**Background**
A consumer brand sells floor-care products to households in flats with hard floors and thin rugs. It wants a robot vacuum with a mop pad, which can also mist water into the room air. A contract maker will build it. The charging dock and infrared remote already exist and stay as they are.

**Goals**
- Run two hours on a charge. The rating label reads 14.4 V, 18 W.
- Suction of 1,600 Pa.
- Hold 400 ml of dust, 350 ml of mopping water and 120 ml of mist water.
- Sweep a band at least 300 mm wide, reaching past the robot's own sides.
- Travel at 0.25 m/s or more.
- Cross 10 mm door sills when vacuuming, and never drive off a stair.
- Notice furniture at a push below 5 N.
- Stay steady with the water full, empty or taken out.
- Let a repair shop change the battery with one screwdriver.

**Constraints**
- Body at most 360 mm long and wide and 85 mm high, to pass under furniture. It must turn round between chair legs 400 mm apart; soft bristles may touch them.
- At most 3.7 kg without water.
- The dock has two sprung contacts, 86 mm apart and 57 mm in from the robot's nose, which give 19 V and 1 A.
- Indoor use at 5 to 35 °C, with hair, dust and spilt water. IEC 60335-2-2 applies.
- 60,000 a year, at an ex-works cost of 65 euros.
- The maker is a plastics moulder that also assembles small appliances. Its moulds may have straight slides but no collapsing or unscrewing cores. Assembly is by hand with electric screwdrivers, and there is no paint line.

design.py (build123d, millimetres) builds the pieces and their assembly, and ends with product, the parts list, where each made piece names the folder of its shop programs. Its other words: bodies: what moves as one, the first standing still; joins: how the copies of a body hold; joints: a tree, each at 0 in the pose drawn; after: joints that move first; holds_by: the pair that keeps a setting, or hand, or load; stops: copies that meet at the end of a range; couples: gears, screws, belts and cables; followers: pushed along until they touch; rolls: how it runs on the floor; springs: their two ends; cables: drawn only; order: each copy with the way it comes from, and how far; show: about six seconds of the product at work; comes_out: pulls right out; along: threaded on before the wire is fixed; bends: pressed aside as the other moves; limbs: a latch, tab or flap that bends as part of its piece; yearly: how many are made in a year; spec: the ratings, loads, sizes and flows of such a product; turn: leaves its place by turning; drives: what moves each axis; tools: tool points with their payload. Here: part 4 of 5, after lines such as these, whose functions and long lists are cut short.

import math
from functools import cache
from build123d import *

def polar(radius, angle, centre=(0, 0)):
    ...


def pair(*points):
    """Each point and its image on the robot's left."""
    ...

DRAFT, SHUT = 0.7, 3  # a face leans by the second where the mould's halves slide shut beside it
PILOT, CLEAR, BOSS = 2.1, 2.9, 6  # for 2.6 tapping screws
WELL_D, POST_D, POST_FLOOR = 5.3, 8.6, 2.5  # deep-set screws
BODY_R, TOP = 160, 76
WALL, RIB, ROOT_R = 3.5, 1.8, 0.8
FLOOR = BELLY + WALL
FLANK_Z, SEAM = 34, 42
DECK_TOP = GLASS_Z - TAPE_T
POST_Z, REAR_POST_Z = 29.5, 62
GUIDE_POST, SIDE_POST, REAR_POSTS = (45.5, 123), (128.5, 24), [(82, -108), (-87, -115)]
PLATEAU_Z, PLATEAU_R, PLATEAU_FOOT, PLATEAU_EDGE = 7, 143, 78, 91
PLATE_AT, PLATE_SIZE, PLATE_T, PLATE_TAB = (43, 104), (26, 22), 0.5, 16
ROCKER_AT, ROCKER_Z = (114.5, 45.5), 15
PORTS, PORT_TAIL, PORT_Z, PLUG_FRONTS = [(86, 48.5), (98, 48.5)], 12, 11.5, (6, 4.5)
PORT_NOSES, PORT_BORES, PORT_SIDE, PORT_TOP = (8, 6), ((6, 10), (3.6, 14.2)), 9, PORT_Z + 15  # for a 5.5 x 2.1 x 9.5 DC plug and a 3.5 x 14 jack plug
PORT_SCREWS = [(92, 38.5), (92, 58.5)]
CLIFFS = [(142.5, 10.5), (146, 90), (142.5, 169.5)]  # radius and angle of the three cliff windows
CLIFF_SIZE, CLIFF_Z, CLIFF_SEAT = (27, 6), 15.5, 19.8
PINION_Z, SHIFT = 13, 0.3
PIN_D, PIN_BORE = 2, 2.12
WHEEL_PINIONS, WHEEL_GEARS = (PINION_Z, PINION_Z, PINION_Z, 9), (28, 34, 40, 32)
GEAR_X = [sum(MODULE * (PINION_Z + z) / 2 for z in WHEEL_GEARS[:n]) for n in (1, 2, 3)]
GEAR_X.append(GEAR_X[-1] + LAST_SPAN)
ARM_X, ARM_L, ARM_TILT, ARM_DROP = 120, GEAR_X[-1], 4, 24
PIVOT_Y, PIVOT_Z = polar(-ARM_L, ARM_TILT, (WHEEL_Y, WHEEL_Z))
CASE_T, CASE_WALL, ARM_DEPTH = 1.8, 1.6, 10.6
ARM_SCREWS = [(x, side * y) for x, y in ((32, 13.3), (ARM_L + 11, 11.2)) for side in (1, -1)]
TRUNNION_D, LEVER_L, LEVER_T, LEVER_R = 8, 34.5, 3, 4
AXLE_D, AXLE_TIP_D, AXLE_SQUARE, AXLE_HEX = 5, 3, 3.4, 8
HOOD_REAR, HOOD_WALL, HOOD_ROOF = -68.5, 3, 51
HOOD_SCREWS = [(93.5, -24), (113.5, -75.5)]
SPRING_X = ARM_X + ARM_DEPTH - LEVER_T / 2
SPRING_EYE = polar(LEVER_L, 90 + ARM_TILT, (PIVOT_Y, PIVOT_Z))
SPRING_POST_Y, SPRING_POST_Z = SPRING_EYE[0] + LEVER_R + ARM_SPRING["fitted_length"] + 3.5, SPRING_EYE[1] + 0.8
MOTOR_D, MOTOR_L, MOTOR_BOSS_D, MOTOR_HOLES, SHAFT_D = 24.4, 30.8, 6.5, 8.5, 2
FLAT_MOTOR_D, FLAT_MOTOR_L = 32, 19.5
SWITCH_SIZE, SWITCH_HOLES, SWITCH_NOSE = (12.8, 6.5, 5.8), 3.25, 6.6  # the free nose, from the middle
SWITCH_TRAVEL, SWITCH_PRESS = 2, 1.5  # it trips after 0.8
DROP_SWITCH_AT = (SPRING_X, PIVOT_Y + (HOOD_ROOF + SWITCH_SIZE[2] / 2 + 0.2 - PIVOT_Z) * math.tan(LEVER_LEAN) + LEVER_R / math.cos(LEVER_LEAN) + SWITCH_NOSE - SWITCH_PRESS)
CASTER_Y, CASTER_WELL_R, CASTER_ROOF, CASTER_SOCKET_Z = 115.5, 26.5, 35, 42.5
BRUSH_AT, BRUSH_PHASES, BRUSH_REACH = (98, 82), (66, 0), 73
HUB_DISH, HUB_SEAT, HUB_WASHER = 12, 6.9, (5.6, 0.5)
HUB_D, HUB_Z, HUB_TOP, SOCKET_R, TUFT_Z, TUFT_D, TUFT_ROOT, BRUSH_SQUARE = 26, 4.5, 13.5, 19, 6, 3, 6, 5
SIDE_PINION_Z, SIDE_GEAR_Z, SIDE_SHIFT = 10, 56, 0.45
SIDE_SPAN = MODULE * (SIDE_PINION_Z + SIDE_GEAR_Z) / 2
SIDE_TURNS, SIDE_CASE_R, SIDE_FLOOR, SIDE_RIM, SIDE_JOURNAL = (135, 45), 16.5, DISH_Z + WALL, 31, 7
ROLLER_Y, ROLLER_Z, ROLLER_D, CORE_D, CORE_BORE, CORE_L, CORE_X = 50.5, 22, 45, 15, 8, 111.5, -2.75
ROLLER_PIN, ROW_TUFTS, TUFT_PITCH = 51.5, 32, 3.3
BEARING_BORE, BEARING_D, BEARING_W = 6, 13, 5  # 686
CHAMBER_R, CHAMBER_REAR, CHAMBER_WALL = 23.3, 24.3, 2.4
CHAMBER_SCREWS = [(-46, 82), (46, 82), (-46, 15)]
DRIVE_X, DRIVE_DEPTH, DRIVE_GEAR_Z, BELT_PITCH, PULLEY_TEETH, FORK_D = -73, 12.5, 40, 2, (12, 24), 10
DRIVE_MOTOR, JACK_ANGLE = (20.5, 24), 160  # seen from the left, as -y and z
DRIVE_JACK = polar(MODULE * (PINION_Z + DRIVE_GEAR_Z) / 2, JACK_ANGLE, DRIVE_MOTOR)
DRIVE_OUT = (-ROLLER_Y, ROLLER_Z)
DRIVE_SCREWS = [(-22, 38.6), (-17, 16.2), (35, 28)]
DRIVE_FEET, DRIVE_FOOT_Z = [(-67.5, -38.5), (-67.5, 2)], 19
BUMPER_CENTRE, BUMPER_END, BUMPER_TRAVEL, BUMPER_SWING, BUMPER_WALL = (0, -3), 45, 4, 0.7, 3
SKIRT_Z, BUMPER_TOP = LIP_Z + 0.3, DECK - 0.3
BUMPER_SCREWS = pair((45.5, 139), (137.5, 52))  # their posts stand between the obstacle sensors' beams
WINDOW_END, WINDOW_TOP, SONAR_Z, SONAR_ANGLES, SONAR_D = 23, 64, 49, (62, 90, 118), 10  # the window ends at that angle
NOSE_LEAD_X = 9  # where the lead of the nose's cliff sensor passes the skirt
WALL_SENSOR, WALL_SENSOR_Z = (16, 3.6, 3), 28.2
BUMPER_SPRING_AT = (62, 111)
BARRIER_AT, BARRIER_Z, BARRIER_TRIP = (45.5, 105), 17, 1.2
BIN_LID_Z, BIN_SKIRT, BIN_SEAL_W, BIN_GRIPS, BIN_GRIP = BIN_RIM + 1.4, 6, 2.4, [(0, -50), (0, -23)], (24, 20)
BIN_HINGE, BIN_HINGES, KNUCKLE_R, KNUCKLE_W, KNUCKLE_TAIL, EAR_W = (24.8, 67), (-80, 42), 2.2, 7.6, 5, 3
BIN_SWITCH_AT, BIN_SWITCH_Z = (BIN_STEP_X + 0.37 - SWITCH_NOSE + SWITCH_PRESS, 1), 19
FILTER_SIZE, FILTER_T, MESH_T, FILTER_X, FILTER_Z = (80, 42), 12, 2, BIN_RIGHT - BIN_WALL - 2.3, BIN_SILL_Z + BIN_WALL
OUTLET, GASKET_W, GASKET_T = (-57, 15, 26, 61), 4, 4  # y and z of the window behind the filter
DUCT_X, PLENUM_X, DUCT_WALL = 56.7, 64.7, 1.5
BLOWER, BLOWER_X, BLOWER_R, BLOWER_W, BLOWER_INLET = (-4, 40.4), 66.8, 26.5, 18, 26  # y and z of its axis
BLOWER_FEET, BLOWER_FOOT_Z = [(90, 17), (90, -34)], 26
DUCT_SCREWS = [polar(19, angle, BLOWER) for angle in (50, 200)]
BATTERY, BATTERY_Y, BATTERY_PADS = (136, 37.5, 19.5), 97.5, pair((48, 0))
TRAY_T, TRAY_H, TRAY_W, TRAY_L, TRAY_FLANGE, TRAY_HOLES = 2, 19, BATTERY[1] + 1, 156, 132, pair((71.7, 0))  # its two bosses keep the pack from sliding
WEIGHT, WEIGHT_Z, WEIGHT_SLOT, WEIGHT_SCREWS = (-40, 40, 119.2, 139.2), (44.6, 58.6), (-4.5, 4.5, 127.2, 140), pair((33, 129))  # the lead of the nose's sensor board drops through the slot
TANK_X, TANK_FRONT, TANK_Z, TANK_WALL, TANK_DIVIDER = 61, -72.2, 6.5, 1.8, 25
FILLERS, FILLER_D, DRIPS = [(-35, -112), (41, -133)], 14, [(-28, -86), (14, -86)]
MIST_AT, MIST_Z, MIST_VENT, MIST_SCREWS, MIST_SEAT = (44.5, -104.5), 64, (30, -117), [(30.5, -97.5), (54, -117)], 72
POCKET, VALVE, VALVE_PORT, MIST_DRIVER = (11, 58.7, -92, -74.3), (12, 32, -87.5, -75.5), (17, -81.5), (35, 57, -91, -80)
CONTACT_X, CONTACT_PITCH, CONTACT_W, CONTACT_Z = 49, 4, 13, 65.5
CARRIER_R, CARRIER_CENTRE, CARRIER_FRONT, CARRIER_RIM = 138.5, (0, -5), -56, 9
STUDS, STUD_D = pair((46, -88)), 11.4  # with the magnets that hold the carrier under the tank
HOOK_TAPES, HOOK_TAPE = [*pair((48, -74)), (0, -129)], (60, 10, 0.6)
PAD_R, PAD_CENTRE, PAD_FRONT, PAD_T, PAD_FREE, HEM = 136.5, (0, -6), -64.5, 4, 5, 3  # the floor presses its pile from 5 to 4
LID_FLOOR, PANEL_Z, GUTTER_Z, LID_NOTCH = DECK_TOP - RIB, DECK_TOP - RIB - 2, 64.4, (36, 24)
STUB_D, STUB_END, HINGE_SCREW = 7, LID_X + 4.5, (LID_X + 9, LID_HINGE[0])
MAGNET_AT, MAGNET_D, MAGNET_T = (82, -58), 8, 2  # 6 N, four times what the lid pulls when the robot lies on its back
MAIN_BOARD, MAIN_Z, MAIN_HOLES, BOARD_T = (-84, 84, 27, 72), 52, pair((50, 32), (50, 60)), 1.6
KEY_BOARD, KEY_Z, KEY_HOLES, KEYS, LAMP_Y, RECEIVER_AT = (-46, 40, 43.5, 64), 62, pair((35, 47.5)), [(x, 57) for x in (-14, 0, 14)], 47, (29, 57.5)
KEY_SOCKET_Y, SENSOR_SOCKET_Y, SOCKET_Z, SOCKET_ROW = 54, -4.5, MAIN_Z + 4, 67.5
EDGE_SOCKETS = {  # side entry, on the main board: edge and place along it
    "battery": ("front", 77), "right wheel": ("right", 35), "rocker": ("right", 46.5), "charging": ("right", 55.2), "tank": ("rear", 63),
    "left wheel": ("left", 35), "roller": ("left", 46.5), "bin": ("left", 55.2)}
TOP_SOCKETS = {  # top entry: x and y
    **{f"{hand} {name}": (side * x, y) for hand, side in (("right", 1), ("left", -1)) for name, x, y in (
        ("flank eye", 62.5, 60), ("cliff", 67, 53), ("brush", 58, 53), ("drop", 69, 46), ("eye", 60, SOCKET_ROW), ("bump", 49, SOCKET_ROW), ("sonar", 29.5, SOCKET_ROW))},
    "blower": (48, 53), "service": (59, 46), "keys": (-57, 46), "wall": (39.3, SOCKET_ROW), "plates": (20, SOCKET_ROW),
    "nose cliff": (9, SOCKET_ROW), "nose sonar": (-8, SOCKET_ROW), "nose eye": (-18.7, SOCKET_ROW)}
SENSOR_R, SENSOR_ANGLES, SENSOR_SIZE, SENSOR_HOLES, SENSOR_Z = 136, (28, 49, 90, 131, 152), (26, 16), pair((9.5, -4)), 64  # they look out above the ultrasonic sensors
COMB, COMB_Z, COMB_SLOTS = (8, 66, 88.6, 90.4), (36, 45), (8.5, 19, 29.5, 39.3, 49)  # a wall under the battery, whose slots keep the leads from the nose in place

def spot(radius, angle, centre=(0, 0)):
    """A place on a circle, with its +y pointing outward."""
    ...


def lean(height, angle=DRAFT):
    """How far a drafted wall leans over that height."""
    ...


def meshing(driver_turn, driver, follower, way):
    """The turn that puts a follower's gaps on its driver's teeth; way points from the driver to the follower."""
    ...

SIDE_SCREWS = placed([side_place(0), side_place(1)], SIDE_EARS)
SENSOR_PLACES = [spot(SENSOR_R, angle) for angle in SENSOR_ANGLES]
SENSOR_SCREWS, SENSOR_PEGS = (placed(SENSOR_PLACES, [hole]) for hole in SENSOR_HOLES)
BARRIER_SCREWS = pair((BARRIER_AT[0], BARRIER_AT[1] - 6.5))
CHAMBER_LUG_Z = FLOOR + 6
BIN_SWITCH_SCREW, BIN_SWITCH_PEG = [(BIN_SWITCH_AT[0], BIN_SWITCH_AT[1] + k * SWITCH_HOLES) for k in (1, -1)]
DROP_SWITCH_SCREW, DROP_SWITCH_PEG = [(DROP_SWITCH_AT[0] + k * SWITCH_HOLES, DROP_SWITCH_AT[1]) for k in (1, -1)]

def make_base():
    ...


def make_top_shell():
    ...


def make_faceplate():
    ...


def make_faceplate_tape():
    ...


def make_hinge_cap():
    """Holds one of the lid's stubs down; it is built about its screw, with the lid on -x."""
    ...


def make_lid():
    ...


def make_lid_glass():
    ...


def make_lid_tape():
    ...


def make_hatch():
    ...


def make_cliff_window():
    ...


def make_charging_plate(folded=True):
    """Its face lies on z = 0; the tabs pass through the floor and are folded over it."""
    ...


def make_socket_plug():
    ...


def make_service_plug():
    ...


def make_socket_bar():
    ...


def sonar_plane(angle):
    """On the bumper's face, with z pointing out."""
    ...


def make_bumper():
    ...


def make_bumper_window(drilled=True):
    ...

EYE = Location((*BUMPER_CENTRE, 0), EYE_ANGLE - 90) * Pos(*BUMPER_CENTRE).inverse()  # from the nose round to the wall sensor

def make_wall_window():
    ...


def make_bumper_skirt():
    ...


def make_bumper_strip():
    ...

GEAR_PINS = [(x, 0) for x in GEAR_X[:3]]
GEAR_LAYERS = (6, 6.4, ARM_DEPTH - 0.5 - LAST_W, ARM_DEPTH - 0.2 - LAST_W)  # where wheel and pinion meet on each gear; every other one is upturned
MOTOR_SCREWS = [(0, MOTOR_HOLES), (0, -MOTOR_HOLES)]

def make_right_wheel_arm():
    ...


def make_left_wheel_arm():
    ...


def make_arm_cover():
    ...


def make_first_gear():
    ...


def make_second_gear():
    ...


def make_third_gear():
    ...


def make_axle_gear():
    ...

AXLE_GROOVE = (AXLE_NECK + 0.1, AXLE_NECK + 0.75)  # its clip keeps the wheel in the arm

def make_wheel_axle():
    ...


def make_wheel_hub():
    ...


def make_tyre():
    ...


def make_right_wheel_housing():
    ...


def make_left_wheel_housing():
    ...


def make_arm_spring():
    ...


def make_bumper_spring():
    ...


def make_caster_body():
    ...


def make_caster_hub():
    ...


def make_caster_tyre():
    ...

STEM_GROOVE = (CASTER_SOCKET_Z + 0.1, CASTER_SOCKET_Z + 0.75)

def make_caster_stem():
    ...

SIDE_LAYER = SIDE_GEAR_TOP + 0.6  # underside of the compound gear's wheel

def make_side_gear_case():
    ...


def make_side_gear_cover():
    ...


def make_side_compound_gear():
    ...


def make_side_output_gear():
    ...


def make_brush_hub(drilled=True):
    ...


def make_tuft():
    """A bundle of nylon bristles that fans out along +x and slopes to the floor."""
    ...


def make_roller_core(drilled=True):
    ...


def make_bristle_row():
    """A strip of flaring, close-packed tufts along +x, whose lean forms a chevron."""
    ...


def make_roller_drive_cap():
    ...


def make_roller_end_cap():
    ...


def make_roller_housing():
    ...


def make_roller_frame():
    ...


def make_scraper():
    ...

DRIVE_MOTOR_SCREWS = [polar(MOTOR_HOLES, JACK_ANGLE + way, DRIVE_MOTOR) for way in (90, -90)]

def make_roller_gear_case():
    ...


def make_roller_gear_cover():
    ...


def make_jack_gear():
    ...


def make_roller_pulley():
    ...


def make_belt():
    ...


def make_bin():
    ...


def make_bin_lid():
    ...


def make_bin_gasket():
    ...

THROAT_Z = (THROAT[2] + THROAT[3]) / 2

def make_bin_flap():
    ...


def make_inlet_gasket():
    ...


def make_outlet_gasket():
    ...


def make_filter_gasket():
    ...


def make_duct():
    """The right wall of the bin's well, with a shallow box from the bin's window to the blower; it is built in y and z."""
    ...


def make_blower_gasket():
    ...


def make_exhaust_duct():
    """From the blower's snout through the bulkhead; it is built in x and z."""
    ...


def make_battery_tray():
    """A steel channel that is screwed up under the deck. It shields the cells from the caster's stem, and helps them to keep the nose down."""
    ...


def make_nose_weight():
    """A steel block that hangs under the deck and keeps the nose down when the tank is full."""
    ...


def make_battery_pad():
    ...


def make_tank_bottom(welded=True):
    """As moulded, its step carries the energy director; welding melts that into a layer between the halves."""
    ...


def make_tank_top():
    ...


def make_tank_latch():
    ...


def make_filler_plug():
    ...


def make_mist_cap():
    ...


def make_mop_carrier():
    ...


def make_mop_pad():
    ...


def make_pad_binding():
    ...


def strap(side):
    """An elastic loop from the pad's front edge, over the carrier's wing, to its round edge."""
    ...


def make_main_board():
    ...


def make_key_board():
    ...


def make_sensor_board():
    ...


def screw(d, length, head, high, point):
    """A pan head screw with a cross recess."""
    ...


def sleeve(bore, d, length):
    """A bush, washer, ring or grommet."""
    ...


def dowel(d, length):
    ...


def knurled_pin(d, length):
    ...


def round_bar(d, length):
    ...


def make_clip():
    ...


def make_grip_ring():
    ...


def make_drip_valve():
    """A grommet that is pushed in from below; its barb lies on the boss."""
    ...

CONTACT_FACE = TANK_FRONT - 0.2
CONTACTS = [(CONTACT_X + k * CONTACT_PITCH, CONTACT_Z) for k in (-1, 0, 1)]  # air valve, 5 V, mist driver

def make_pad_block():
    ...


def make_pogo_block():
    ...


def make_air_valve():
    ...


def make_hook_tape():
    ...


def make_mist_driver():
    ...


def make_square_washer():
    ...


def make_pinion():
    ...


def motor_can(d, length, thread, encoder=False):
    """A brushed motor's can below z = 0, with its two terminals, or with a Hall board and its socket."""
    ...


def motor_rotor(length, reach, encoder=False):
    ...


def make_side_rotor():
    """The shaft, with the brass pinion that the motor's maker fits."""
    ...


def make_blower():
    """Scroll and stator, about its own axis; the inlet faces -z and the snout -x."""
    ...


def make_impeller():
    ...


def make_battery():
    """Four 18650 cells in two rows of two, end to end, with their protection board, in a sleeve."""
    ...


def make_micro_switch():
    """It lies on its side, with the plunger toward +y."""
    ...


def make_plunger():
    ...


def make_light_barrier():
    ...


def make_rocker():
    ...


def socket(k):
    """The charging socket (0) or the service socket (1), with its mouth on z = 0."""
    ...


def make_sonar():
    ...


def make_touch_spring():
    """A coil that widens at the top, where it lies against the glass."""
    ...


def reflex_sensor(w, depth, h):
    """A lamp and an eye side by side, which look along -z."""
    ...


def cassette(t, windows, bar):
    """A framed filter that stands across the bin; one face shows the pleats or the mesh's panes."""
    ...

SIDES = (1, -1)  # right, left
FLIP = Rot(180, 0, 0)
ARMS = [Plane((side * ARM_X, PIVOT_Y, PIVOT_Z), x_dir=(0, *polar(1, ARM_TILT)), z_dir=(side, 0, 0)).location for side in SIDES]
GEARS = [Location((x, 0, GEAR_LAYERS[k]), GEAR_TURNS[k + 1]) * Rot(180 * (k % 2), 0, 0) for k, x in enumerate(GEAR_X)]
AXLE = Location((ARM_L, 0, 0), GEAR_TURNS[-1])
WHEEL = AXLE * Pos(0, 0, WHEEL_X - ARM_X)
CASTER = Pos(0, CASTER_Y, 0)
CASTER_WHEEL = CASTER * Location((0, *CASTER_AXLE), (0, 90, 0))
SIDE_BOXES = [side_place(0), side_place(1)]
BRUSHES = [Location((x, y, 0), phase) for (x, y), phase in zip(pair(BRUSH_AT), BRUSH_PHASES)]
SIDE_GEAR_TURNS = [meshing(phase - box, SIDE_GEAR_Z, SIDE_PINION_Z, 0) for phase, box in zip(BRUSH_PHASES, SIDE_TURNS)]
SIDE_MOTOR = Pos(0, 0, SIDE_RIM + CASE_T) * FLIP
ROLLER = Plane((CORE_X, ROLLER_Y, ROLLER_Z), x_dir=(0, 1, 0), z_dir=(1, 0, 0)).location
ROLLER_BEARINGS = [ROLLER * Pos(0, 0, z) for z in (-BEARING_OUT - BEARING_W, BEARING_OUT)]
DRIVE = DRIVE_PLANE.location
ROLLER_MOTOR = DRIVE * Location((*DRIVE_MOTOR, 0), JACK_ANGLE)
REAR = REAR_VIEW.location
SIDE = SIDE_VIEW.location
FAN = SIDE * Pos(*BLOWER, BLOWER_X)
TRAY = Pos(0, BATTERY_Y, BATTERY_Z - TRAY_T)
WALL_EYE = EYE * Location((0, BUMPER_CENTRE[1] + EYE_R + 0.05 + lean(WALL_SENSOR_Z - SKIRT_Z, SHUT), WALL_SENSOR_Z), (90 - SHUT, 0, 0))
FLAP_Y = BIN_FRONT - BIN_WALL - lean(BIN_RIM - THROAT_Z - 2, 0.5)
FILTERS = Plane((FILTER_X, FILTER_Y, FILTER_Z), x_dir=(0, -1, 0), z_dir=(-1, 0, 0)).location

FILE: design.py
BIN_PINS = [SIDE * Location((*BIN_HINGE, x + side * (KNUCKLE_W / 2 + 0.2 + EAR_W)), (90 + 90 * side, 0, 0)) for x, side in zip(BIN_HINGES, (-1, 1))]
BUMPER_SPRING_Z = SKIRT_Z + BUMPER_WALL / 2
DROP_SWITCHES = [Location((x, y, HOOD_ROOF), 180) for x, y in pair(DROP_SWITCH_AT)]
BIN_SWITCH = Location((*BIN_SWITCH_AT, BIN_SWITCH_Z), -90)
ALONG_Y = Rot(-90, 0, 0)


def at(points, z, flip=False):
    """Places at the height z, upright or upside down."""
    return [Location((x, y, z), (180 * flip, 0, 0)) for x, y in points]


def each(places, within, part):
    """A copy at each place within each of the places."""
    return [place * inner * part for place in places for inner in within]


if __name__ == "__main__":
    here = [Location()]
    long_screw, short_screw = screw(2.6, 10, 4.9, 2.16, True), screw(2.6, 8, 4.9, 2.16, True)
    small_screws = {length: screw(2.2, length, 4.2, 1.83, True) for length in (6.5, 8, 12)}
    motor_screw, pin, tip_bush = screw(2.5, 5, 5, 2.1, False), knurled_pin(PIN_D, 12), sleeve(AXLE_TIP_D, 6, 4)
    wheel_pinion, micro_switch, plunger = make_pinion(), make_micro_switch(), make_plunger()
    magnet = round_bar(MAGNET_D, MAGNET_T)
    assembly = Compound(children=[
        Location() * make_base(),  # Base-1
        Location() * make_top_shell(),  # Top shell-1
        Location() * make_faceplate(),  # Faceplate-1
        Pos(0, 0, DECK_TOP) * make_faceplate_tape(),  # Faceplate tape-1
        Location() * make_lid(),  # Lid-1
        Pos(0, 0, DECK_TOP) * make_lid_tape(),  # Lid tape-1
        Location() * make_lid_glass(),  # Lid glass-1
        *each(here, [Location((x, y, 0), 90 - 90 * side) for side, (x, y) in zip(SIDES, pair(HINGE_SCREW))], make_hinge_cap()),  # Hinge cap
        *each(here, at(pair(HINGE_SCREW), TOP - 2.2), small_screws[8]),  # Hinge screw
        Pos(*MAGNET_AT, LID_FLOOR + 0.2) * magnet,  # Lid magnet-1
        Pos(*MAGNET_AT, PANEL_Z) * magnet,  # Deck magnet-1
        Location() * make_hatch(),  # Hatch-1
        *each(here, at(pair(GUIDE_POST, SIDE_POST), POST_Z - POST_FLOOR, True) + at(REAR_POSTS, REAR_POST_Z - POST_FLOOR, True), screw(2.6, 12, 4.9, 2.16, True)),  # Shell screw
        *each(here, [spot(*place) for place in CLIFFS], make_cliff_window()),  # Cliff window
        *each([spot(*place) for place in CLIFFS], [Pos(0, 0, CLIFF_Z + 1.2)], reflex_sensor(CLIFF_SIZE[0] - 2.36, CLIFF_SIZE[1] - 2.36, 3.6)),  # Cliff sensor
        *each(here, at(pair(PLATE_AT), PLATEAU_Z - PLATE_T), make_charging_plate()),  # Charging plate
        Location((*ROCKER_AT, ROCKER_Z), -90) * FLIP * make_rocker(),  # Rocker switch-1
        Pos(*PORTS[0], PORT_Z) * socket(0),  # Charging socket-1
        Pos(*PORTS[1], PORT_Z) * socket(1),  # Service socket-1
        Location() * make_socket_bar(),  # Socket bar-1
        *each(here, at(PORT_SCREWS, PORT_TOP + 2), small_screws[8]),  # Socket screw
        Pos(*PORTS[0]) * make_socket_plug(),  # Socket plug-1
        Pos(*PORTS[1]) * make_service_plug(),  # Service plug-1
        # wheel modules
        ARMS[0] * make_right_wheel_arm(),  # Right wheel arm-1
        ARMS[1] * make_left_wheel_arm(),  # Left wheel arm-1
        *each(ARMS, here, make_arm_cover()),  # Arm cover
        *each(ARMS, at(ARM_SCREWS, ARM_DEPTH + CASE_T), small_screws[8]),  # Arm screw
        *each(ARMS, here, motor_can(MOTOR_D, MOTOR_L, 2.5, True)),  # Wheel motor
        *each(ARMS, here, motor_rotor(MOTOR_L, 6.1, True)),  # Wheel rotor
        *each(ARMS, at(MOTOR_SCREWS, CASE_T), motor_screw),  # Wheel motor screw
        *each(ARMS, [Pos(0, 0, 2.1)], wheel_pinion),  # Wheel pinion
        *each(ARMS, at(GEAR_PINS, 0), pin),  # Wheel gear pin
        *each(ARMS, [GEARS[0]], make_first_gear()),  # First gear
        *each(ARMS, [GEARS[1]], make_second_gear()),  # Second gear
        *each(ARMS, [GEARS[2]], make_third_gear()),  # Third gear
        *each(ARMS, [GEARS[3]], make_axle_gear()),  # Axle gear
        *each(ARMS, [AXLE], make_wheel_axle()),  # Wheel axle
        *each(ARMS, [Pos(ARM_L, 0, AXLE_GROOVE[0])], make_clip()),  # Axle clip
        *each(ARMS, [Pos(ARM_L, 0, CASE_T - 5)], sleeve(AXLE_D, 8, 5)),  # Axle bush
        *each(ARMS, [Pos(ARM_L, 0, ARM_DEPTH)], tip_bush),  # Axle tip bush
        *each(ARMS, [WHEEL], make_wheel_hub()),  # Wheel hub
        *each(ARMS, [WHEEL], make_tyre()),  # Tyre
        Location() * make_right_wheel_housing(),  # Right wheel housing-1
        Location() * make_left_wheel_housing(),  # Left wheel housing-1
        *each(here, at(pair(*HOOD_SCREWS), PIVOT_Z - POST_FLOOR, True), long_screw),  # Housing screw
        *each(at(pair((SPRING_X, SPRING_EYE[0] + LEVER_R)), SPRING_EYE[1]), [ALONG_Y], make_arm_spring()),  # Arm spring
        *each(here, at(pair((SPRING_X, SPRING_POST_Y)), SPRING_POST_Z), sleeve(3.2, 7, 0.5)),  # Spring washer
        *each(here, at(pair((SPRING_X, SPRING_POST_Y)), SPRING_POST_Z + 0.5), small_screws[6.5]),  # Spring screw
        *each(here, DROP_SWITCHES, micro_switch),  # Drop switch
        *each(here, DROP_SWITCHES, plunger),  # Drop plunger
        *each(here, at(pair(DROP_SWITCH_SCREW), HOOD_ROOF + SWITCH_SIZE[2]), small_screws[12]),  # Drop switch screw
        # caster
        CASTER * make_caster_body(),  # Caster body-1
        CASTER * make_caster_stem(),  # Caster stem-1
        CASTER * Pos(0, 0, CASTER_ROOF - 0.8) * sleeve(4.3, 9, 0.8),  # Caster washer-1
        CASTER * Pos(0, 0, STEM_GROOVE[0]) * make_grip_ring(),  # Caster ring-1
        CASTER_WHEEL * make_caster_hub(),  # Caster hub-1
        CASTER_WHEEL * make_caster_tyre(),  # Caster tyre-1
        CASTER_WHEEL * Pos(0, 0, -14.2) * knurled_pin(3, 24),  # Caster pin-1
        # side brushes
        *each(SIDE_BOXES, here, make_side_gear_case()),  # Side gear case
        *each(SIDE_BOXES, here, make_side_gear_cover()),  # Side gear cover
        *each(here, at(SIDE_SCREWS, SIDE_RIM + CASE_T), long_screw),  # Side box screw
        *each(SIDE_BOXES, [SIDE_MOTOR], motor_can(FLAT_MOTOR_D, FLAT_MOTOR_L, 2)),  # Side motor
        *each([box * Rot(0, 0, meshing(turned, SIDE_GEAR_Z, SIDE_PINION_Z, 180)) for box, turned in zip(SIDE_BOXES, SIDE_GEAR_TURNS)], [SIDE_MOTOR], make_side_rotor()),  # Side rotor
        *each(SIDE_BOXES, at(MOTOR_SCREWS, SIDE_RIM, True), screw(2, 4, 4, 1.6, False)),  # Side motor screw
        *each(SIDE_BOXES, [Pos(SIDE_SPAN, 0, SIDE_FLOOR)], pin),  # Side gear pin
        *each([box * Location((SIDE_SPAN, 0, SIDE_LAYER), turned) for box, turned in zip(SIDE_BOXES, SIDE_GEAR_TURNS)], [FLIP], make_side_compound_gear()),  # Side compound gear
        *each(BRUSHES, here, make_side_output_gear()),  # Side output gear
        *each(BRUSHES, [Pos(0, 0, HUB_TOP)], sleeve(SIDE_JOURNAL, 11, 1)),  # Felt washer
        *each(BRUSHES, here, make_brush_hub()),  # Brush hub
        *each(BRUSHES, [Rot(0, 0, 120 * k) for k in range(3)], make_tuft()),  # Tuft
        *each(BRUSHES, [Pos(0, 0, HUB_SEAT - HUB_WASHER[1])], make_square_washer()),  # Brush washer
        *each(BRUSHES, [Pos(0, 0, HUB_SEAT - HUB_WASHER[1]) * FLIP], small_screws[8]),  # Brush screw
        # roller
        Location() * make_roller_housing(),  # Roller housing-1
        *each(here, at(CHAMBER_SCREWS, CHAMBER_LUG_Z + 2), short_screw),  # Chamber screw
        Location() * make_roller_frame(),  # Roller frame-1
        Location() * make_scraper(),  # Scraper-1
        ROLLER * make_roller_core(),  # Roller core-1
        *each([ROLLER], [Rot(0, 0, 0), Rot(0, 0, 180)], make_bristle_row()),  # Bristle row
        ROLLER * Location((0, 0, -CORE_L / 2), (0, 180, 0)) * make_roller_drive_cap(),  # Roller drive cap-1
        ROLLER * Pos(0, 0, CORE_L / 2) * make_roller_end_cap(),  # Roller end cap-1
        *each([ROLLER], [Location((0, 7, side * ROLLER_PIN), (90, 0, 0)) for side in SIDES], dowel(PIN_D + 0.05, 14)),  # Roller pin
        *each(ROLLER_BEARINGS, here, sleeve(BEARING_BORE, 8.2, BEARING_W)),  # Bearing inner ring
        *each(ROLLER_BEARINGS, here, sleeve(8.4, BEARING_D, BEARING_W)),  # Bearing outer ring
        DRIVE * make_roller_gear_case(),  # Roller gear case-1
        DRIVE * make_roller_gear_cover(),  # Roller gear cover-1
        *each([DRIVE], at(DRIVE_SCREWS, DRIVE_DEPTH + CASE_T), small_screws[8]),  # Drive cover screw
        *each(here, at(DRIVE_FEET, DRIVE_FOOT_Z + 2.2), short_screw),  # Drive foot screw
        ROLLER_MOTOR * motor_can(MOTOR_D, MOTOR_L, 2.5),  # Roller motor-1
        ROLLER_MOTOR * motor_rotor(MOTOR_L, 6.1),  # Roller rotor-1
        *each([DRIVE], at(DRIVE_MOTOR_SCREWS, CASE_T), motor_screw),  # Roller motor screw
        ROLLER_MOTOR * Pos(0, 0, 2.1) * wheel_pinion,  # Roller pinion-1
        DRIVE * Pos(*DRIVE_JACK, 0) * knurled_pin(PIN_D, 14),  # Jack pin-1
        DRIVE * Location((*DRIVE_JACK, GEAR_LAYERS[0]), meshing(JACK_ANGLE, PINION_Z, DRIVE_GEAR_Z, JACK_ANGLE)) * make_jack_gear(),  # Jack gear-1
        DRIVE * Pos(*DRIVE_OUT, 0) * make_roller_pulley(),  # Roller pulley-1
        DRIVE * Pos(*DRIVE_OUT, 1) * sleeve(FORK_D, 13, 4),  # Pulley bush-1
        DRIVE * Pos(*DRIVE_OUT, DRIVE_DEPTH) * tip_bush,  # Pulley tip bush-1
        DRIVE * make_belt(),  # Belt-1
        # bumper
        Location() * make_bumper(),  # Bumper-1
        Location() * make_bumper_skirt(),  # Bumper skirt-1
        Location() * make_bumper_window(),  # Bumper window-1
        Location() * make_bumper_strip(),  # Bumper strip-1
        EYE * make_wall_window(),  # Wall window-1
        WALL_EYE * reflex_sensor(*WALL_SENSOR),  # Wall sensor-1
        *each(here, at(BUMPER_SCREWS, SEAM - POST_FLOOR, True), long_screw),  # Bumper screw
        *each(here, [sonar_plane(angle).location for angle in SONAR_ANGLES], make_sonar()),  # Ultrasonic sensor
        *each(at(pair(BUMPER_SPRING_AT), BUMPER_SPRING_Z), [ALONG_Y], make_bumper_spring()),  # Bumper spring
        *each(here, at(pair(BARRIER_AT), BARRIER_Z), make_light_barrier()),  # Light barrier
        *each(here, at(BARRIER_SCREWS, BARRIER_Z + 2), small_screws[8]),  # Barrier screw
        # bin and air path
        Location() * make_bin(),  # Bin-1
        Location() * make_bin_lid(),  # Bin lid-1
        *each(here, BIN_PINS, knurled_pin(PIN_D, 14)),  # Bin pin
        Pos(0, 0, BIN_LID_Z - 2) * make_bin_gasket(),  # Bin gasket-1
        Location((0, FLAP_Y, THROAT_Z + 2), (89.5, 0, 0)) * make_bin_flap(),  # Bin flap-1
        FILTERS * cassette(FILTER_T, 28, 1),  # HEPA filter-1
        SIDE * Pos(0, 0, FILTER_X) * make_filter_gasket(),  # Filter gasket-1
        FILTERS * Pos(0, 0, FILTER_T) * cassette(MESH_T, 3, 2),  # Mesh screen-1
        Location((0, CHAMBER_REAR + lean(THROAT_Z - FLOOR), THROAT_Z), (90 - DRAFT, 0, 0)) * make_inlet_gasket(),  # Inlet gasket-1
        SIDE * Pos(0, 0, DUCT_X - GASKET_T) * make_outlet_gasket(),  # Outlet gasket-1
        SIDE * make_duct(),  # Duct-1
        SIDE * Pos(*BLOWER, PLENUM_X) * make_blower_gasket(),  # Blower gasket-1
        *each([SIDE], at(DUCT_SCREWS, PLENUM_X - DUCT_WALL, True), small_screws[8]),  # Duct screw
        REAR * make_exhaust_duct(),  # Exhaust duct-1
        FAN * make_blower(),  # Blower-1
        FAN * make_impeller(),  # Impeller-1
        *each(here, at(BLOWER_FEET, BLOWER_FOOT_Z - 2), sleeve(CLEAR, 7, 2)),  # Blower mount
        *each(here, at(BLOWER_FEET, BLOWER_FOOT_Z + 2), long_screw),  # Blower screw
        BIN_SWITCH * micro_switch,  # Bin switch-1
        BIN_SWITCH * Pos(0, -SWITCH_PRESS) * plunger,  # Bin plunger-1
        Pos(*BIN_SWITCH_SCREW, BIN_SWITCH_Z + SWITCH_SIZE[2]) * small_screws[12],  # Bin switch screw-1
        # tank and mop
        Location() * make_tank_bottom(),  # Tank bottom-1
        Location() * make_tank_top(),  # Tank top-1
        Location() * make_tank_latch(),  # Tank latch-1
        *each(here, at(FILLERS, TOP), make_filler_plug()),  # Filler plug
        *each(here, at(DRIPS, TANK_Z), make_drip_valve()),  # Drip valve
        Pos(*MIST_AT, TANK_Z + TANK_WALL) * dowel(8, MIST_Z + 0.4 - TANK_Z - TANK_WALL),  # Wick-1
        Pos(*MIST_AT, MIST_Z) * sleeve(1, 22.5, 3),  # Atomiser-1
        Location() * make_mist_driver(),  # Mist driver-1
        Location() * make_air_valve(),  # Air valve-1
        Location() * make_mist_cap(),  # Mist cap-1
        *each(here, at(MIST_SCREWS, TOP - 2.1), small_screws[6.5]),  # Mist cap screw
        Location() * make_pad_block(),  # Pad block-1
        Location() * make_pogo_block(),  # Pogo block-1
        Location() * make_mop_carrier(),  # Mop carrier-1
        *each(here, at(STUDS, CARRIER_RIM), magnet),  # Tank magnet
        *each(here, at(STUDS, CARRIER_RIM - MAGNET_T), magnet),  # Carrier magnet
        *each(here, at(HOOK_TAPES, PAD_T), make_hook_tape()),  # Hook tape
        Location() * make_mop_pad(),  # Mop pad-1
        Location() * make_pad_binding(),  # Pad binding-1
        Location() * strap(1),  # Right strap-1
        Location() * strap(-1),  # Left strap-1
        # battery and boards
        TRAY * Pos(0, 0, TRAY_T) * make_battery(),  # Battery-1
        *each([TRAY], at(BATTERY_PADS, TRAY_T + BATTERY[2]), make_battery_pad()),  # Battery pad
        TRAY * make_battery_tray(),  # Battery tray-1
        *each([TRAY], at(TRAY_HOLES, 0, True), long_screw),  # Tray screw
        Location() * make_nose_weight(),  # Nose weight-1
        *each(here, at(WEIGHT_SCREWS, WEIGHT_Z[1] - POST_FLOOR, True), long_screw),  # Weight screw
        Pos(0, 0, MAIN_Z) * make_main_board(),  # Main board-1
        *each(here, at(MAIN_HOLES, MAIN_Z + BOARD_T), small_screws[6.5]),  # Main board screw
        Pos(0, 0, KEY_Z) * make_key_board(),  # Key board-1
        *each(here, at(KEY_HOLES, KEY_Z, True), small_screws[6.5]),  # Key board screw
        *each(here, at(KEYS, KEY_Z + BOARD_T), make_touch_spring()),  # Touch spring
        *each(SENSOR_PLACES, [Location((0, 0, SENSOR_Z), (0, 180, 0))], make_sensor_board()),  # Sensor board
        *each(here, at(SENSOR_SCREWS, SENSOR_Z - BOARD_T, True), small_screws[6.5]),  # Sensor screw
    ])


# ---------------------------------------------------------------- the product
UP, DOWN, AHEAD, BACK, RIGHT, LEFT = (0, 0, 1), (0, 0, -1), (0, 1, 0), (0, -1, 0), (1, 0, 0), (-1, 0, 0)
BLACK, GLOSS, YELLOW, GREY, IVORY = "#33353c plastic", "#16171b plastic", "#ffd21e plastic", "#b8b6b2 plastic", "#ece8dc plastic"
HANDS = ((1, "right", 1), (2, "left", -1))  # copy, name, sign of x


def made(material, finish, *names, **more):
    return {name: {"folder": name.lower().replace(" ", "_"), "material": material, "finish": finish, **more} for name in names}


def bought(what, *names, **more):
    return {name: {"bought": what, **more} for name in names}


def copies(name, *numbers):
    return [f"{name}-{n}" for n in numbers]


def batch(name, count, k=1):
    """The k-th set of count copies."""
    return copies(name, *range(count * (k - 1) + 1, count * k + 1))


def put(names, way=None, travel=40, **more):
    names = [names] if isinstance(names, str) else names
    return {"put": names, **({"from": way, "travel": travel} if way else {}), **more}


def group(name, *steps):
    return {"group": name, "steps": list(steps)}


def point(place, x=0, y=0, z=0):
    return tuple((place * Pos(x, y, z)).position)


def hinge(name, on, where, axis, **more):
    return {"name": name, "type": "hinge", "on": on, "moves": name, "at": where, "axis": axis, **more}


def plunger_slide(name, switch, pressed):
    return {"name": name, "type": "slide", "on": "frame", "moves": name, "at": point(switch, 0, 1, SWITCH_SIZE[2] / 2), "axis": tuple(switch.y_axis.direction), "range": (pressed - SWITCH_TRAVEL, pressed)}


def mesh(follows, drive, ratio, *between):
    return {"follows": follows, "drive": drive, "ratio": ratio, "between": between}


def motor_threads(d, pitch):
    return [{"male": False, "d": d, "pitch": pitch, "from": (x, y, 0), "to": (x, y, -4)} for x, y in MOTOR_SCREWS]


def arm_name(hand):
    return f"{hand.capitalize()} wheel arm-1"


def wheel_module(k, hand, side):
    out, inward = (side, 0, 0), (-side, 0, 0)
    return [
        group(f"{hand} wheel", put(f"Wheel hub-{k}"), put(f"Tyre-{k}", in_place="poured"), put(f"Wheel axle-{k}", inward)),  # the tyre is injected round its hub
        group(f"{hand} cover", put(f"Arm cover-{k}"), put(f"Axle tip bush-{k}", inward)),
        group(f"{hand} module", put(arm_name(hand)), put([f"Axle bush-{k}", *batch("Wheel gear pin", 3, k)], out), put([f"Wheel motor-{k}", f"Wheel rotor-{k}"], inward),
              put(batch("Wheel motor screw", 2, k), out), put(f"Wheel pinion-{k}", out), put([f"First gear-{k}", f"Third gear-{k}"], out), put(f"Second gear-{k}", out),
              put(f"@{hand} wheel", inward), put(f"Axle gear-{k}", out), put(f"Axle clip-{k}", path=[(0, *polar(4.6, ARM_TILT)), (side * 15, 0, 0)]),
              put(f"@{hand} cover", out), put(batch("Arm screw", 4, k), out)),
        put(f"@{hand} module", UP, 70), put(f"{hand.capitalize()} wheel housing-1", UP, 60)]


def side_drive(k, hand, side):
    return [
        group(f"{hand} side motor", put(f"Side gear cover-{k}"), put([f"Side motor-{k}", f"Side rotor-{k}"], UP), put(batch("Side motor screw", 2, k), DOWN)),
        group(f"{hand} side box", put(f"Side gear case-{k}"), put(f"Side gear pin-{k}", UP), put(f"Side output gear-{k}", UP), put(f"Side compound gear-{k}", UP)),
        put(f"@{hand} side box", UP, 60), put(f"@{hand} side motor", UP), put(batch("Side box screw", 2, k), UP),
        group(f"{hand} brush", put(f"Brush hub-{k}"), *[put(f"Tuft-{3 * k - 2 + n}", (*polar(1, BRUSH_PHASES[k - 1] + 120 * n), 0), 12) for n in range(3)]),
        put(f"Felt washer-{k}", DOWN), put(f"@{hand} brush", DOWN), put(f"Brush washer-{k}", DOWN), put(f"Brush screw-{k}", DOWN)]


def wheel_bodies(k, hand, side):
    return {
        f"{hand} arm": [arm_name(hand), f"Arm cover-{k}", f"Wheel motor-{k}", f"Axle bush-{k}", f"Axle tip bush-{k}", *batch("Arm screw", 4, k), *batch("Wheel motor screw", 2, k), *batch("Wheel gear pin", 3, k)],
        f"{hand} wheel": [f"Wheel hub-{k}", f"Tyre-{k}", f"Wheel axle-{k}", f"Axle gear-{k}", f"Axle clip-{k}"],
        f"{hand} third gear": [f"Third gear-{k}"], f"{hand} second gear": [f"Second gear-{k}"], f"{hand} first gear": [f"First gear-{k}"],
        f"{hand} wheel rotor": [f"Wheel rotor-{k}", f"Wheel pinion-{k}"],
        f"{hand} brush": [f"Side output gear-{k}", f"Brush hub-{k}", f"Brush screw-{k}", f"Brush washer-{k}", f"Felt washer-{k}", *batch("Tuft", 3, k)],
        f"{hand} side gear": [f"Side compound gear-{k}"], f"{hand} side rotor": [f"Side rotor-{k}"], f"{hand} drop switch": [f"Drop plunger-{k}"]}


def wheel_joints(k, hand, side):
    arm, box = ARMS[k - 1], SIDE_BOXES[k - 1]
    shafts = zip(("wheel", "third gear", "second gear", "first gear", "wheel rotor"), (*GEAR_X[::-1], 0))
    return [hinge(f"{hand} arm", "frame", point(arm), RIGHT, range=(-ARM_DROP, 0), lifted=True), plunger_slide(f"{hand} drop switch", DROP_SWITCHES[k - 1], 0),
            *[hinge(f"{hand} {name}", f"{hand} arm", point(arm, x, 0, 6), LEFT) for name, x in shafts],
            *[hinge(f"{hand} {name}", "frame", point(box, x, 0, z), (0, 0, side)) for name, x, z in (("brush", 0, SIDE_FLOOR), ("side gear", SIDE_SPAN, SIDE_LAYER), ("side rotor", 0, SIDE_RIM))]]


def wheel_couples(k, hand, side):
    joints, gears = ("wheel rotor", "first gear", "second gear", "third gear", "wheel"), ("Wheel pinion", "First gear", "Second gear", "Third gear", "Axle gear")
    return [*[mesh(f"{hand} {joints[n]}", f"{hand} {joints[n + 1]}", -WHEEL_GEARS[n] / WHEEL_PINIONS[n], f"{gears[n]}-{k}", f"{gears[n + 1]}-{k}") for n in (3, 2, 1, 0)],
            mesh(f"{hand} side gear", f"{hand} brush", -SIDE_GEAR_Z / SIDE_PINION_Z, f"Side compound gear-{k}", f"Side output gear-{k}"),
            mesh(f"{hand} side rotor", f"{hand} side gear", -SIDE_GEAR_Z / SIDE_PINION_Z, f"Side rotor-{k}", f"Side compound gear-{k}")]

def wheel_joins(k, hand, side):
    arm = arm_name(hand)
    return [*[(part, arm, "press") for part in (f"Axle bush-{k}", *batch("Wheel gear pin", 3, k))], (f"Axle tip bush-{k}", f"Arm cover-{k}", "press"),
            (f"Wheel pinion-{k}", f"Wheel rotor-{k}", "press"), (f"Tyre-{k}", f"Wheel hub-{k}", "overmould"), (f"Wheel axle-{k}", f"Wheel hub-{k}", "press"), (f"Axle gear-{k}", f"Wheel axle-{k}", "press"),
            (f"Side gear pin-{k}", f"Side gear case-{k}", "press"), *[(tuft, f"Brush hub-{k}", "glue") for tuft in batch("Tuft", 3, k)],
            (f"Charging plate-{k}", "Base-1", "stake"),
            (f"Filler plug-{k}", "Tank top-1", "press"), (f"Drip valve-{k}", "Tank bottom-1", "press"), (f"Bin pin-{k}", "Bin-1", "press"), (f"Battery pad-{k}", "Battery-1", "glue"),
            (f"Tank magnet-{k}", "Tank bottom-1", "glue"), (f"Carrier magnet-{k}", "Mop carrier-1", "glue"), (f"Carrier magnet-{k}", f"Tank magnet-{k}", "magnet"),
            (f"Bristle row-{k}", "Roller core-1", "glue"), (f"Roller pin-{k}", "Roller core-1", "press"), (f"{hand.capitalize()} strap-1", "Pad binding-1", "sew")]


def geared(rpm, ratio):
    """Degrees a second behind a gear train."""
    return round(6 * rpm / ratio, -1)


def both_hands(function):
    return [item for hand in HANDS for item in function(*hand)]


def lead(d, colours, *corners, on="frame", to="frame"):
    """Strands side by side, one of each colour, from the body on to the body to; they run along the corners, each rounded."""
    points, colours = [Vector(corner) for corner in corners], colours.split()
    ways = [(b - a).normalized() for a, b in zip(points, points[1:])]
    across = ways[0].cross(ways[1] if ways[1:] else Vector(UP)).normalized()
    stations = [(on, points[0], ways[0], across)]
    for corner, before, after in zip(points[1:], ways, ways[1:]):
        angle = before.get_angle(after)
        reach, turned = (2.8 + len(colours) / 2) * d * math.tan(math.radians(angle) / 2), across.rotate(Axis((0, 0, 0), before.cross(after)), angle)
        stations += [(to, corner - before * reach, before, across), (to, corner + after * reach, after, turned)]
        across = turned
    stations.append((to, points[-1], ways[-1], across))
    return [{"d": d, "finish": f"{colour} plastic", "through": [[body, tuple(where + side * d * (k - (len(colours) - 1) / 2)), tuple(way)] for body, where, way, side in stations]}
            for k, colour in enumerate(colours)]


def plugged(name, offset, run, z=None):
    """The last corners of a lead: up from the height z, then a straight run into its place in a socket at the main board's edge."""
    edge, along = EDGE_SOCKETS[name]
    x0, x1, y0, y1 = MAIN_BOARD
    x, y, dx, dy = {"right": (x1, along + offset, 1, 0), "left": (x0, along + offset, -1, 0), "front": (along + offset, y1, 0, 1), "rear": (along + offset, y0, 0, -1)}[edge]
    return [(x + dx * run, y + dy * run, height) for height in ([z] if z else []) + [SOCKET_Z]] + [(x - 2 * dx, y - 2 * dy, SOCKET_Z)]


def rising(x, y, z0, z1):
    return (x, y, z0), (x, y, z1)


LEAD_Z, LEAD_Y, NOSE_LEAD_Z = 65, MAIN_BOARD[3] + 2.2, 41.5  # over the main board, between it and the battery, and under the battery's tray


def dropped(name, offset=0):
    """The last corners of a lead that comes over the main board and down into a socket."""
    x, y = TOP_SOCKETS[name]
    return rising(x + offset, y, LEAD_Z, MAIN_Z + BOARD_T + 4.5)


def from_nose(name, offset=0, z=NOSE_LEAD_Z):
    """The last corners of a lead that passes under the battery and rises behind it."""
    return [*rising(TOP_SOCKETS[name][0] + offset, LEAD_Y, z, LEAD_Z), *dropped(name, offset)]


def sensor_drop(k, z):
    """Down out of the socket of the k-th sensor board."""
    return rising(*point(SENSOR_PLACES[k], 0, SENSOR_SOCKET_Y)[:2], SENSOR_Z - BOARD_T - 4.5, z)


def sonar_tail(k):
    """Out of the back of the k-th ultrasonic sensor, and down."""
    start, corner = [point(sonar_plane(SONAR_ANGLES[k]).location, z=-9 - out) for out in (0, 3.5)]
    return [start, corner, (*corner[:2], NOSE_LEAD_Z)]


def wheel_tail(k, run):
    return [point(ARMS[k - 1], -7.75, 0, -MOTOR_L - 6 - out) for out in (0, run)]


def side_leads(k, hand, side):
    """The leads that both halves of the robot have."""
    way = lambda *corners: [(side * x, y, z) for x, y, z in corners]
    row = lambda name: TOP_SOCKETS[f"{hand} {name}"][1]
    (switch_x, switch_y), switch_z = DROP_SWITCH_AT, HOOD_ROOF + SWITCH_SIZE[2] / 2
    near, far = [polar(r, 45, BRUSH_AT) for r in (-8, 8)]
    top = SIDE_RIM + CASE_T + FLAT_MOTOR_L + 2.4
    return [
        *lead(0.8, "green black", *way((switch_x, switch_y + 6.25, switch_z), (switch_x, switch_y + 16, switch_z), (137, -8, 55), (137, 26, 57), (124, 36, 59), (100, row("drop"), 59), (88, row("drop"), LEAD_Z)),
              *dropped(f"{hand} drop")),
        *lead(1, "red", *way(*rising(*far, top, 61), (82, 62, LEAD_Z + 1.5)), *dropped(f"{hand} brush", 1)),
        *lead(1, "black", *way(*rising(*near, top, 61), (80, 64, LEAD_Z + 1.5)), *dropped(f"{hand} brush", -1)),
        *lead(0.8, "orange black", *sensor_drop(4 * (k - 1), 51), *way((101, row("flank eye"), 51), (88, row("flank eye"), LEAD_Z)), *dropped(f"{hand} flank eye")),
        *lead(0.8, "yellow black", *sensor_drop(2 * k - 1, NOSE_LEAD_Z), *from_nose(f"{hand} eye")),
        *lead(0.8, "white black", *way(*rising(*polar(*CLIFFS[0]), CLIFF_Z + 4.8, 53), (126, 41, 53), (101, row("cliff"), 55), (88, row("cliff"), LEAD_Z)), *dropped(f"{hand} cliff")),
        *lead(0.8, "grey black", *way(*rising(BARRIER_AT[0] + 3.5, BARRIER_AT[1], BARRIER_Z + 12, NOSE_LEAD_Z - 3)), *from_nose(f"{hand} bump", z=NOSE_LEAD_Z - 3)),
        *lead(0.8, "blue black", *sonar_tail(2 * (k - 1)), *way((56, 110, NOSE_LEAD_Z), (COMB_SLOTS[2], 98, NOSE_LEAD_Z)), *from_nose(f"{hand} sonar"), on="bumper")]


ROCKER_TOP, PORT_TAG, TAB_X, TAB_Z = ROCKER_Z + 17.1, PORT_TOP + 4.5, PLATE_AT[0] - PLATE_SIZE[0] / 2 + 2, PLATEAU_Z + WALL + PLATE_T
ROLLER_TAGS = [point(ROLLER_MOTOR, 0, y, -MOTOR_L - 1.4) for y in (-8, 8)]
PAD_TAIL, POGO_TAIL, TANK_LEAD_X = CONTACT_FACE - 5, CONTACT_FACE + 4.3, EDGE_SOCKETS["tank"][1]
IN_TANK = dict(on="tank", to="tank")
CABLES = [  # the leads of the top shell and the bumper are 120 longer than drawn and lie folded, so that each is plugged on its own with these lying beside the base
    *both_hands(side_leads),
    *lead(1.6, "red black", (BATTERY[0] / 2, BATTERY_Y - 12, SOCKET_Z), *plugged("battery", 0, BATTERY_Y - 12 - MAIN_BOARD[3])),
    *lead(1.2, "brown black", *wheel_tail(1, 12), (71, -45, 37), (89, -39.5, 37), (93.4, -32, 46), (93.4, -10, 57), (93.4, 20, SOCKET_Z), *plugged("right wheel", 0, 9.4), on="right arm"),
    *lead(1.2, "brown black", *wheel_tail(2, 10), (-77, -45, 38), (-92, -34, 40.3), *plugged("left wheel", 0, 8, 40.3), on="left arm"),
    *lead(0.8, "white black", (CONTACT_X + CONTACT_W / 2, POGO_TAIL, CONTACT_Z), (TANK_LEAD_X, POGO_TAIL, CONTACT_Z), (TANK_LEAD_X, MAIN_BOARD[2] - 7, CONTACT_Z), *plugged("tank", 0, 7)),
    *lead(0.6, "red", (CONTACTS[1][0], PAD_TAIL, CONTACT_Z), (CONTACTS[1][0], MIST_DRIVER[3], CONTACT_Z), **IN_TANK),
    *lead(0.6, "black", (CONTACTS[2][0], PAD_TAIL, CONTACT_Z), (CONTACTS[2][0], MIST_DRIVER[3], CONTACT_Z), **IN_TANK),
    *lead(0.6, "black", (VALVE[1], PAD_TAIL - 1, CONTACT_Z), (CONTACTS[0][0], PAD_TAIL - 0.3, CONTACT_Z), **IN_TANK),
    *lead(0.6, "red", (VALVE[1], PAD_TAIL - 1, CONTACT_Z + 3), (CONTACTS[1][0], PAD_TAIL - 0.3, CONTACT_Z + 1), **IN_TANK),
    *lead(0.6, "white black", (MIST_AT[0], MIST_DRIVER[2], CONTACT_Z), (MIST_AT[0], MIST_AT[1] + 11.2, CONTACT_Z), **IN_TANK),
    *lead(1.4, "red", *rising(ROCKER_AT[0], ROCKER_AT[1] - 3.5, ROCKER_TOP, 42), *plugged("rocker", -1.2, 9, 45)),
    *lead(1.4, "red", *rising(ROCKER_AT[0], ROCKER_AT[1] + 3.5, ROCKER_TOP, 39), *plugged("rocker", 1.2, 14, 42)),
    *lead(1.2, "red black", *rising(*PORTS[0], PORT_TAG, 38), *plugged("charging", 0, 8, 44)),
    *lead(0.8, "grey black", *rising(*PORTS[1], PORT_TAG, 38), (103, 44, 46), (103, 44, 58), (88, 43.6, LEAD_Z + 1.5), *dropped("service")),
    *lead(1, "red", *rising(TAB_X, PLATE_AT[1], TAB_Z, NOSE_LEAD_Z), (COMB_SLOTS[1] + 1, 96, NOSE_LEAD_Z), *from_nose("plates", 1)),
    *lead(1, "black", *rising(-TAB_X, PLATE_AT[1], TAB_Z, NOSE_LEAD_Z - 2), (COMB_SLOTS[1] - 1, 96, NOSE_LEAD_Z - 2), *from_nose("plates", -1, NOSE_LEAD_Z - 2)),
    *lead(0.8, "white black", (KEY_BOARD[0], KEY_SOCKET_Y, LEAD_Z), (KEY_BOARD[0] - 4, KEY_SOCKET_Y, LEAD_Z), *dropped("keys")),
    *lead(0.8, "yellow black", *sensor_drop(2, NOSE_LEAD_Z + 1.5), (-COMB_SLOTS[1], 122, NOSE_LEAD_Z + 1.5), *from_nose("nose eye", z=NOSE_LEAD_Z + 1.5)),
    *lead(0.8, "white black", *rising(NOSE_LEAD_X, CLIFFS[1][0], CLIFF_Z + 4.8, NOSE_LEAD_Z - 1), *from_nose("nose cliff", z=NOSE_LEAD_Z - 1)),
    *lead(0.8, "blue black", *sonar_tail(1), (-COMB_SLOTS[0], 126, NOSE_LEAD_Z), *from_nose("nose sonar"), on="bumper"),
    *lead(0.8, "violet black", *[point(WALL_EYE, z=WALL_SENSOR[2] + out) for out in (0, 3.5)], (*point(WALL_EYE, z=WALL_SENSOR[2] + 3.5)[:2], NOSE_LEAD_Z - 2), (COMB_SLOTS[3], 95, NOSE_LEAD_Z - 2),
          *from_nose("wall", z=NOSE_LEAD_Z - 2), on="bumper"),
    *lead(0.8, "green black", *[(x, BIN_SWITCH_AT[1], BIN_SWITCH_Z + SWITCH_SIZE[2] / 2) for x in (BIN_SWITCH_AT[0] - 6.25, -53)], (-55, 12, 25.3), (-65.5, 19, 25.3), (-65.5, 37, 25.3), (-68, 46, 40), (-78, 52, 45), *plugged("bin", 0, 9, 45)),
    *lead(1.2, "red", ROLLER_TAGS[0], (-41, -13, 29), (-41, -7, 17), (-57, -6, 17), (-59, 8, 23), (-68, 17, 23), (-68, 30, 23), (-69, 32, 47), *plugged("roller", -1.2, 8, 47)),
    *lead(1.2, "black", ROLLER_TAGS[1], (-41, -8, 15), (-60, -8, 15), (-62, 8, 21.5), (-70.5, 15, 21.5), (-70.5, 36, 21.5), (-69, 40, 45), *plugged("roller", 1.2, 8, 45)),
    *lead(1, "yellow black", *rising(BLOWER_X + BLOWER_W + 3, BLOWER[0], BLOWER[1] + 14, 60), (88, 44, 60), (80, 50, LEAD_Z + 1), (54, 50, LEAD_Z + 1), *dropped("blower")),
]

WHEEL_MOTOR = "brushed motor RC-370, 12 V 5200 rpm 2 W, with knurled shaft, magnet disc and Hall encoder"
SIDE_MOTOR_TYPE = "brushed motor RF-500, 12 V 5000 rpm 0.8 W, with a brass pinion of 10 teeth"
ROLLER_MOTOR_TYPE = "brushed motor RC-370, 12 V 7400 rpm 5 W, with knurled shaft"
SWITCH_TYPE = "subminiature detector switch, 2 travel, 30 V 0.1 A"
FILTER_TYPE = "HEPA filter cassette 80x42x14, pleated E11 paper behind a clip-on nylon mesh screen"
BLOWER_TYPE = "brushless motor with centrifugal blower and driver, 14.4 V 12 W, 1600 Pa"

product = {
    "name": "Robot vacuum with mop pad ()",
    "yearly": 60000,
    "pieces": {
        **made("PC-ABS V0", BLACK, "Base", "Hatch", "Roller frame", "Roller housing", "Right wheel housing", "Left wheel housing", "Side gear case", "Side gear cover", "Roller gear case", "Roller gear cover", "Duct",
               "Exhaust duct", "Socket bar"),
        **made("PC-ABS V0", GLOSS, "Top shell", "Lid", "Hinge cap", "Right wheel arm", "Left wheel arm", "Arm cover"),
        **made("ABS", GLOSS, "Wheel hub", "Caster hub", "Roller core"),
        **made("ABS", "#8d8f98 plastic", "Tank latch"),
        **made("PC-ABS V0", "#26272c plastic", "Bumper", "Bumper skirt"),
        **made("ABS", GLOSS, "Tank top", "Mist cap", "Mop carrier"),
        **made("ABS", GLOSS, "Tank bottom", set=True),
        **made("PC", "#1c1218 plastic", "Bumper window"),
        **made("PC", "#6b5a3a plastic", "Wall window"),
        **made("PC", "clear", "Cliff window", "Bin", "Bin lid"),
        **made("acetal (POM)", IVORY, "First gear", "Second gear", "Third gear", "Axle gear", "Side compound gear", "Side output gear", "Jack gear", "Roller pulley"),
        **made("acetal (POM)", GLOSS, "Caster body", "Roller drive cap", "Roller end cap"),
        **made("TPU", GREY, "Tyre", "Caster tyre"),
        **made("TPU", YELLOW, "Brush hub"),
        **made("TPU", "#f6e04a plastic", "Scraper"),
        **made("TPU", "#3c3d45 plastic", "Bumper strip"),
        **made("silicone", "#f6e04a plastic", "Socket plug", "Service plug"),
        **made("silicone", "#55575e plastic", "Filler plug"),
        **made("rubber EPDM", "black rubber", "Bin flap"),
        **made("foam", "black rubber", "Inlet gasket", "Outlet gasket", "Blower gasket", "Bin gasket", "Filter gasket", "Battery pad", "Faceplate tape", "Lid tape"),
        **made("fabric", "#9fd3f5 fabric", "Mop pad"),
        **made("steel DC01", "nickel", "Charging plate", set=True),
        **made("galvanised steel DX51D", "zinc steel", "Battery tray"),
        **made("cold-heading steel C10C", "zinc steel", "Wheel axle", "Caster stem"),
        **made("spring steel", "steel", "Arm spring", "Bumper spring"),
        **made("FR4", "green plastic", "Main board", "Key board", "Sensor board"),
        **bought(WHEEL_MOTOR, "Wheel motor", finish="zinc steel", grams=58, threads=motor_threads(2.5, 0.45)),
        **bought(WHEEL_MOTOR, "Wheel rotor", finish="steel"),
        **bought(SIDE_MOTOR_TYPE, "Side motor", finish="zinc steel", grams=45, threads=motor_threads(2, 0.4)),
        **bought(SIDE_MOTOR_TYPE, "Side rotor", finish="brass"),
        **bought(ROLLER_MOTOR_TYPE, "Roller motor", finish="zinc steel", grams=57, threads=motor_threads(2.5, 0.45)),
        **bought(ROLLER_MOTOR_TYPE, "Roller rotor", finish="steel"),
        **bought(BLOWER_TYPE, "Blower", finish=BLACK, material="ABS", grams=85),
        **bought(BLOWER_TYPE, "Impeller", finish=IVORY, grams=25),
        **bought("acetal motor pinion, module 0.5, 13 teeth, for a 2 shaft", "Wheel pinion", "Roller pinion", finish=IVORY, material="acetal (POM)"),
        **bought("sintered bronze bush 5x8x5", "Axle bush", finish="bronze", material="sintered bronze"),
        **bought("sintered bronze bush 3x6x4", "Axle tip bush", "Pulley tip bush", finish="bronze", material="sintered bronze"),
        **bought("sintered bronze bush 10x13x4", "Pulley bush", finish="bronze", material="sintered bronze"),
        **bought("toughened glass, 4 thick, cut to size, edges ground, back printed black, with clear windows over the three lamps and the remote's receiver", "Faceplate", finish=GLOSS, material="glass"),
        **bought("toughened glass, 4 thick, cut to size, edges ground, back printed black", "Lid glass", finish=GLOSS, material="glass"),
        **bought("BEARING 686", "Bearing inner ring", "Bearing outer ring"),
        **bought("toothed belt 154-2GT-4", "Belt", finish="black rubber", material="rubber CR"),
        **bought("nylon bristle tuft, 0.2 filaments", "Tuft", finish="#17171a plastic", material="PA6", flexible=True),
        **bought("nylon strip brush, 106 long", "Bristle row", finish="#77767a plastic", material="PA6", flexible=True),
        **bought("felt washer 7x11x1", "Felt washer", finish="grey paint", material="felt"),
        **bought("rubber washer 3x7x2", "Blower mount", finish="black rubber", material="rubber EPDM"),
        **bought(FILTER_TYPE, "HEPA filter", finish="white plastic", material="ABS", grams=16),
        **bought(FILTER_TYPE, "Mesh screen", finish="grey plastic", material="PA6", grams=4),
        **bought("silicone drip valve for a 6 hole, 1.5 ml a minute", "Drip valve", finish="white plastic", material="silicone"),
        **bought("cotton wick, 8 mm", "Wick", finish="white paint", material="felt"),
        **bought("piezo mesh atomiser disc 20 mm in a silicone seal, 108 kHz 1.5 W", "Atomiser", finish="white plastic", material="silicone", grams=2),
        **bought("potted atomiser driver, 5 V 0.35 A in, 70 Vpp 108 kHz out by a tapped coil, with dry-run stop", "Mist driver", finish="black plastic", grams=4),
        **bought("miniature solenoid air valve, normally closed, 5 V 0.12 A", "Air valve", finish="zinc steel", grams=7),
        **bought("self-adhesive hook tape, 10 wide", "Hook tape", finish="black plastic", material="PA6", flexible=True),
        **bought("three-pole connector, gold-plated pads in an insulating block", "Pad block", finish="black plastic", material="PBT-GF30"),
        **bought("three-pole connector, pogo pins of 1 A and 2 travel in a sealed block, with lead", "Pogo block", finish="black plastic", material="PBT-GF30"),
        **bought("MAGNET 8x2", "Lid magnet", "Deck magnet", "Tank magnet", "Carrier magnet"),
        **bought("polyester binding tape", "Pad binding", finish="#e8eefb paint", material="fabric"),
        **bought("elastic webbing, 10 wide", "Right strap", "Left strap", finish="white paint", material="fabric"),
        **bought("Li-ion battery pack 4S1P 18650, 136x37.5x19.5, 14.4 V 3000 mAh, with protection board and thermistor", "Battery", finish="#2458c8 plastic", grams=205),
        **bought("steel weight 80x20x14, with a slot and two stepped holes, galvanised", "Nose weight", finish="zinc steel", grams=160),
        **bought("SWITCH rocker", "Rocker switch", finish="black plastic"),
        **bought("DC socket 5.5x2.1, 19 V 1 A", "Charging socket", finish="black plastic", grams=2),
        **bought("3.5 mm serial service socket", "Service socket", finish="black plastic", grams=2),
        **bought(SWITCH_TYPE, "Drop switch", "Bin switch", finish="black plastic", grams=1),
        **bought(SWITCH_TYPE, "Drop plunger", "Bin plunger", finish="red plastic"),
        **bought("slotted light barrier with lead, 3.3 V", "Light barrier", finish="black plastic", grams=1),
        **bought("infrared reflective cliff sensor with lead, 3.3 V", "Cliff sensor", finish="#c9ccd2 plastic", grams=1),
        **bought("infrared reflective wall sensor with lead, 3.3 V", "Wall sensor", finish="black plastic", grams=1),
        **bought("ultrasonic range sensor 40 kHz, 10 mm, single wire, 3.3 V", "Ultrasonic sensor", finish="black plastic", grams=3),
        **bought("touch key spring, 4 wide, with a flat top of 10", "Touch spring", finish="steel"),
        **bought("TAPPING 2.6x12", "Shell screw"),
        **bought("TAPPING 2.6x10", "Housing screw", "Side box screw", "Bumper screw", "Blower screw", "Tray screw", "Weight screw"),
        **bought("TAPPING 2.6x8", "Chamber screw", "Drive foot screw"),
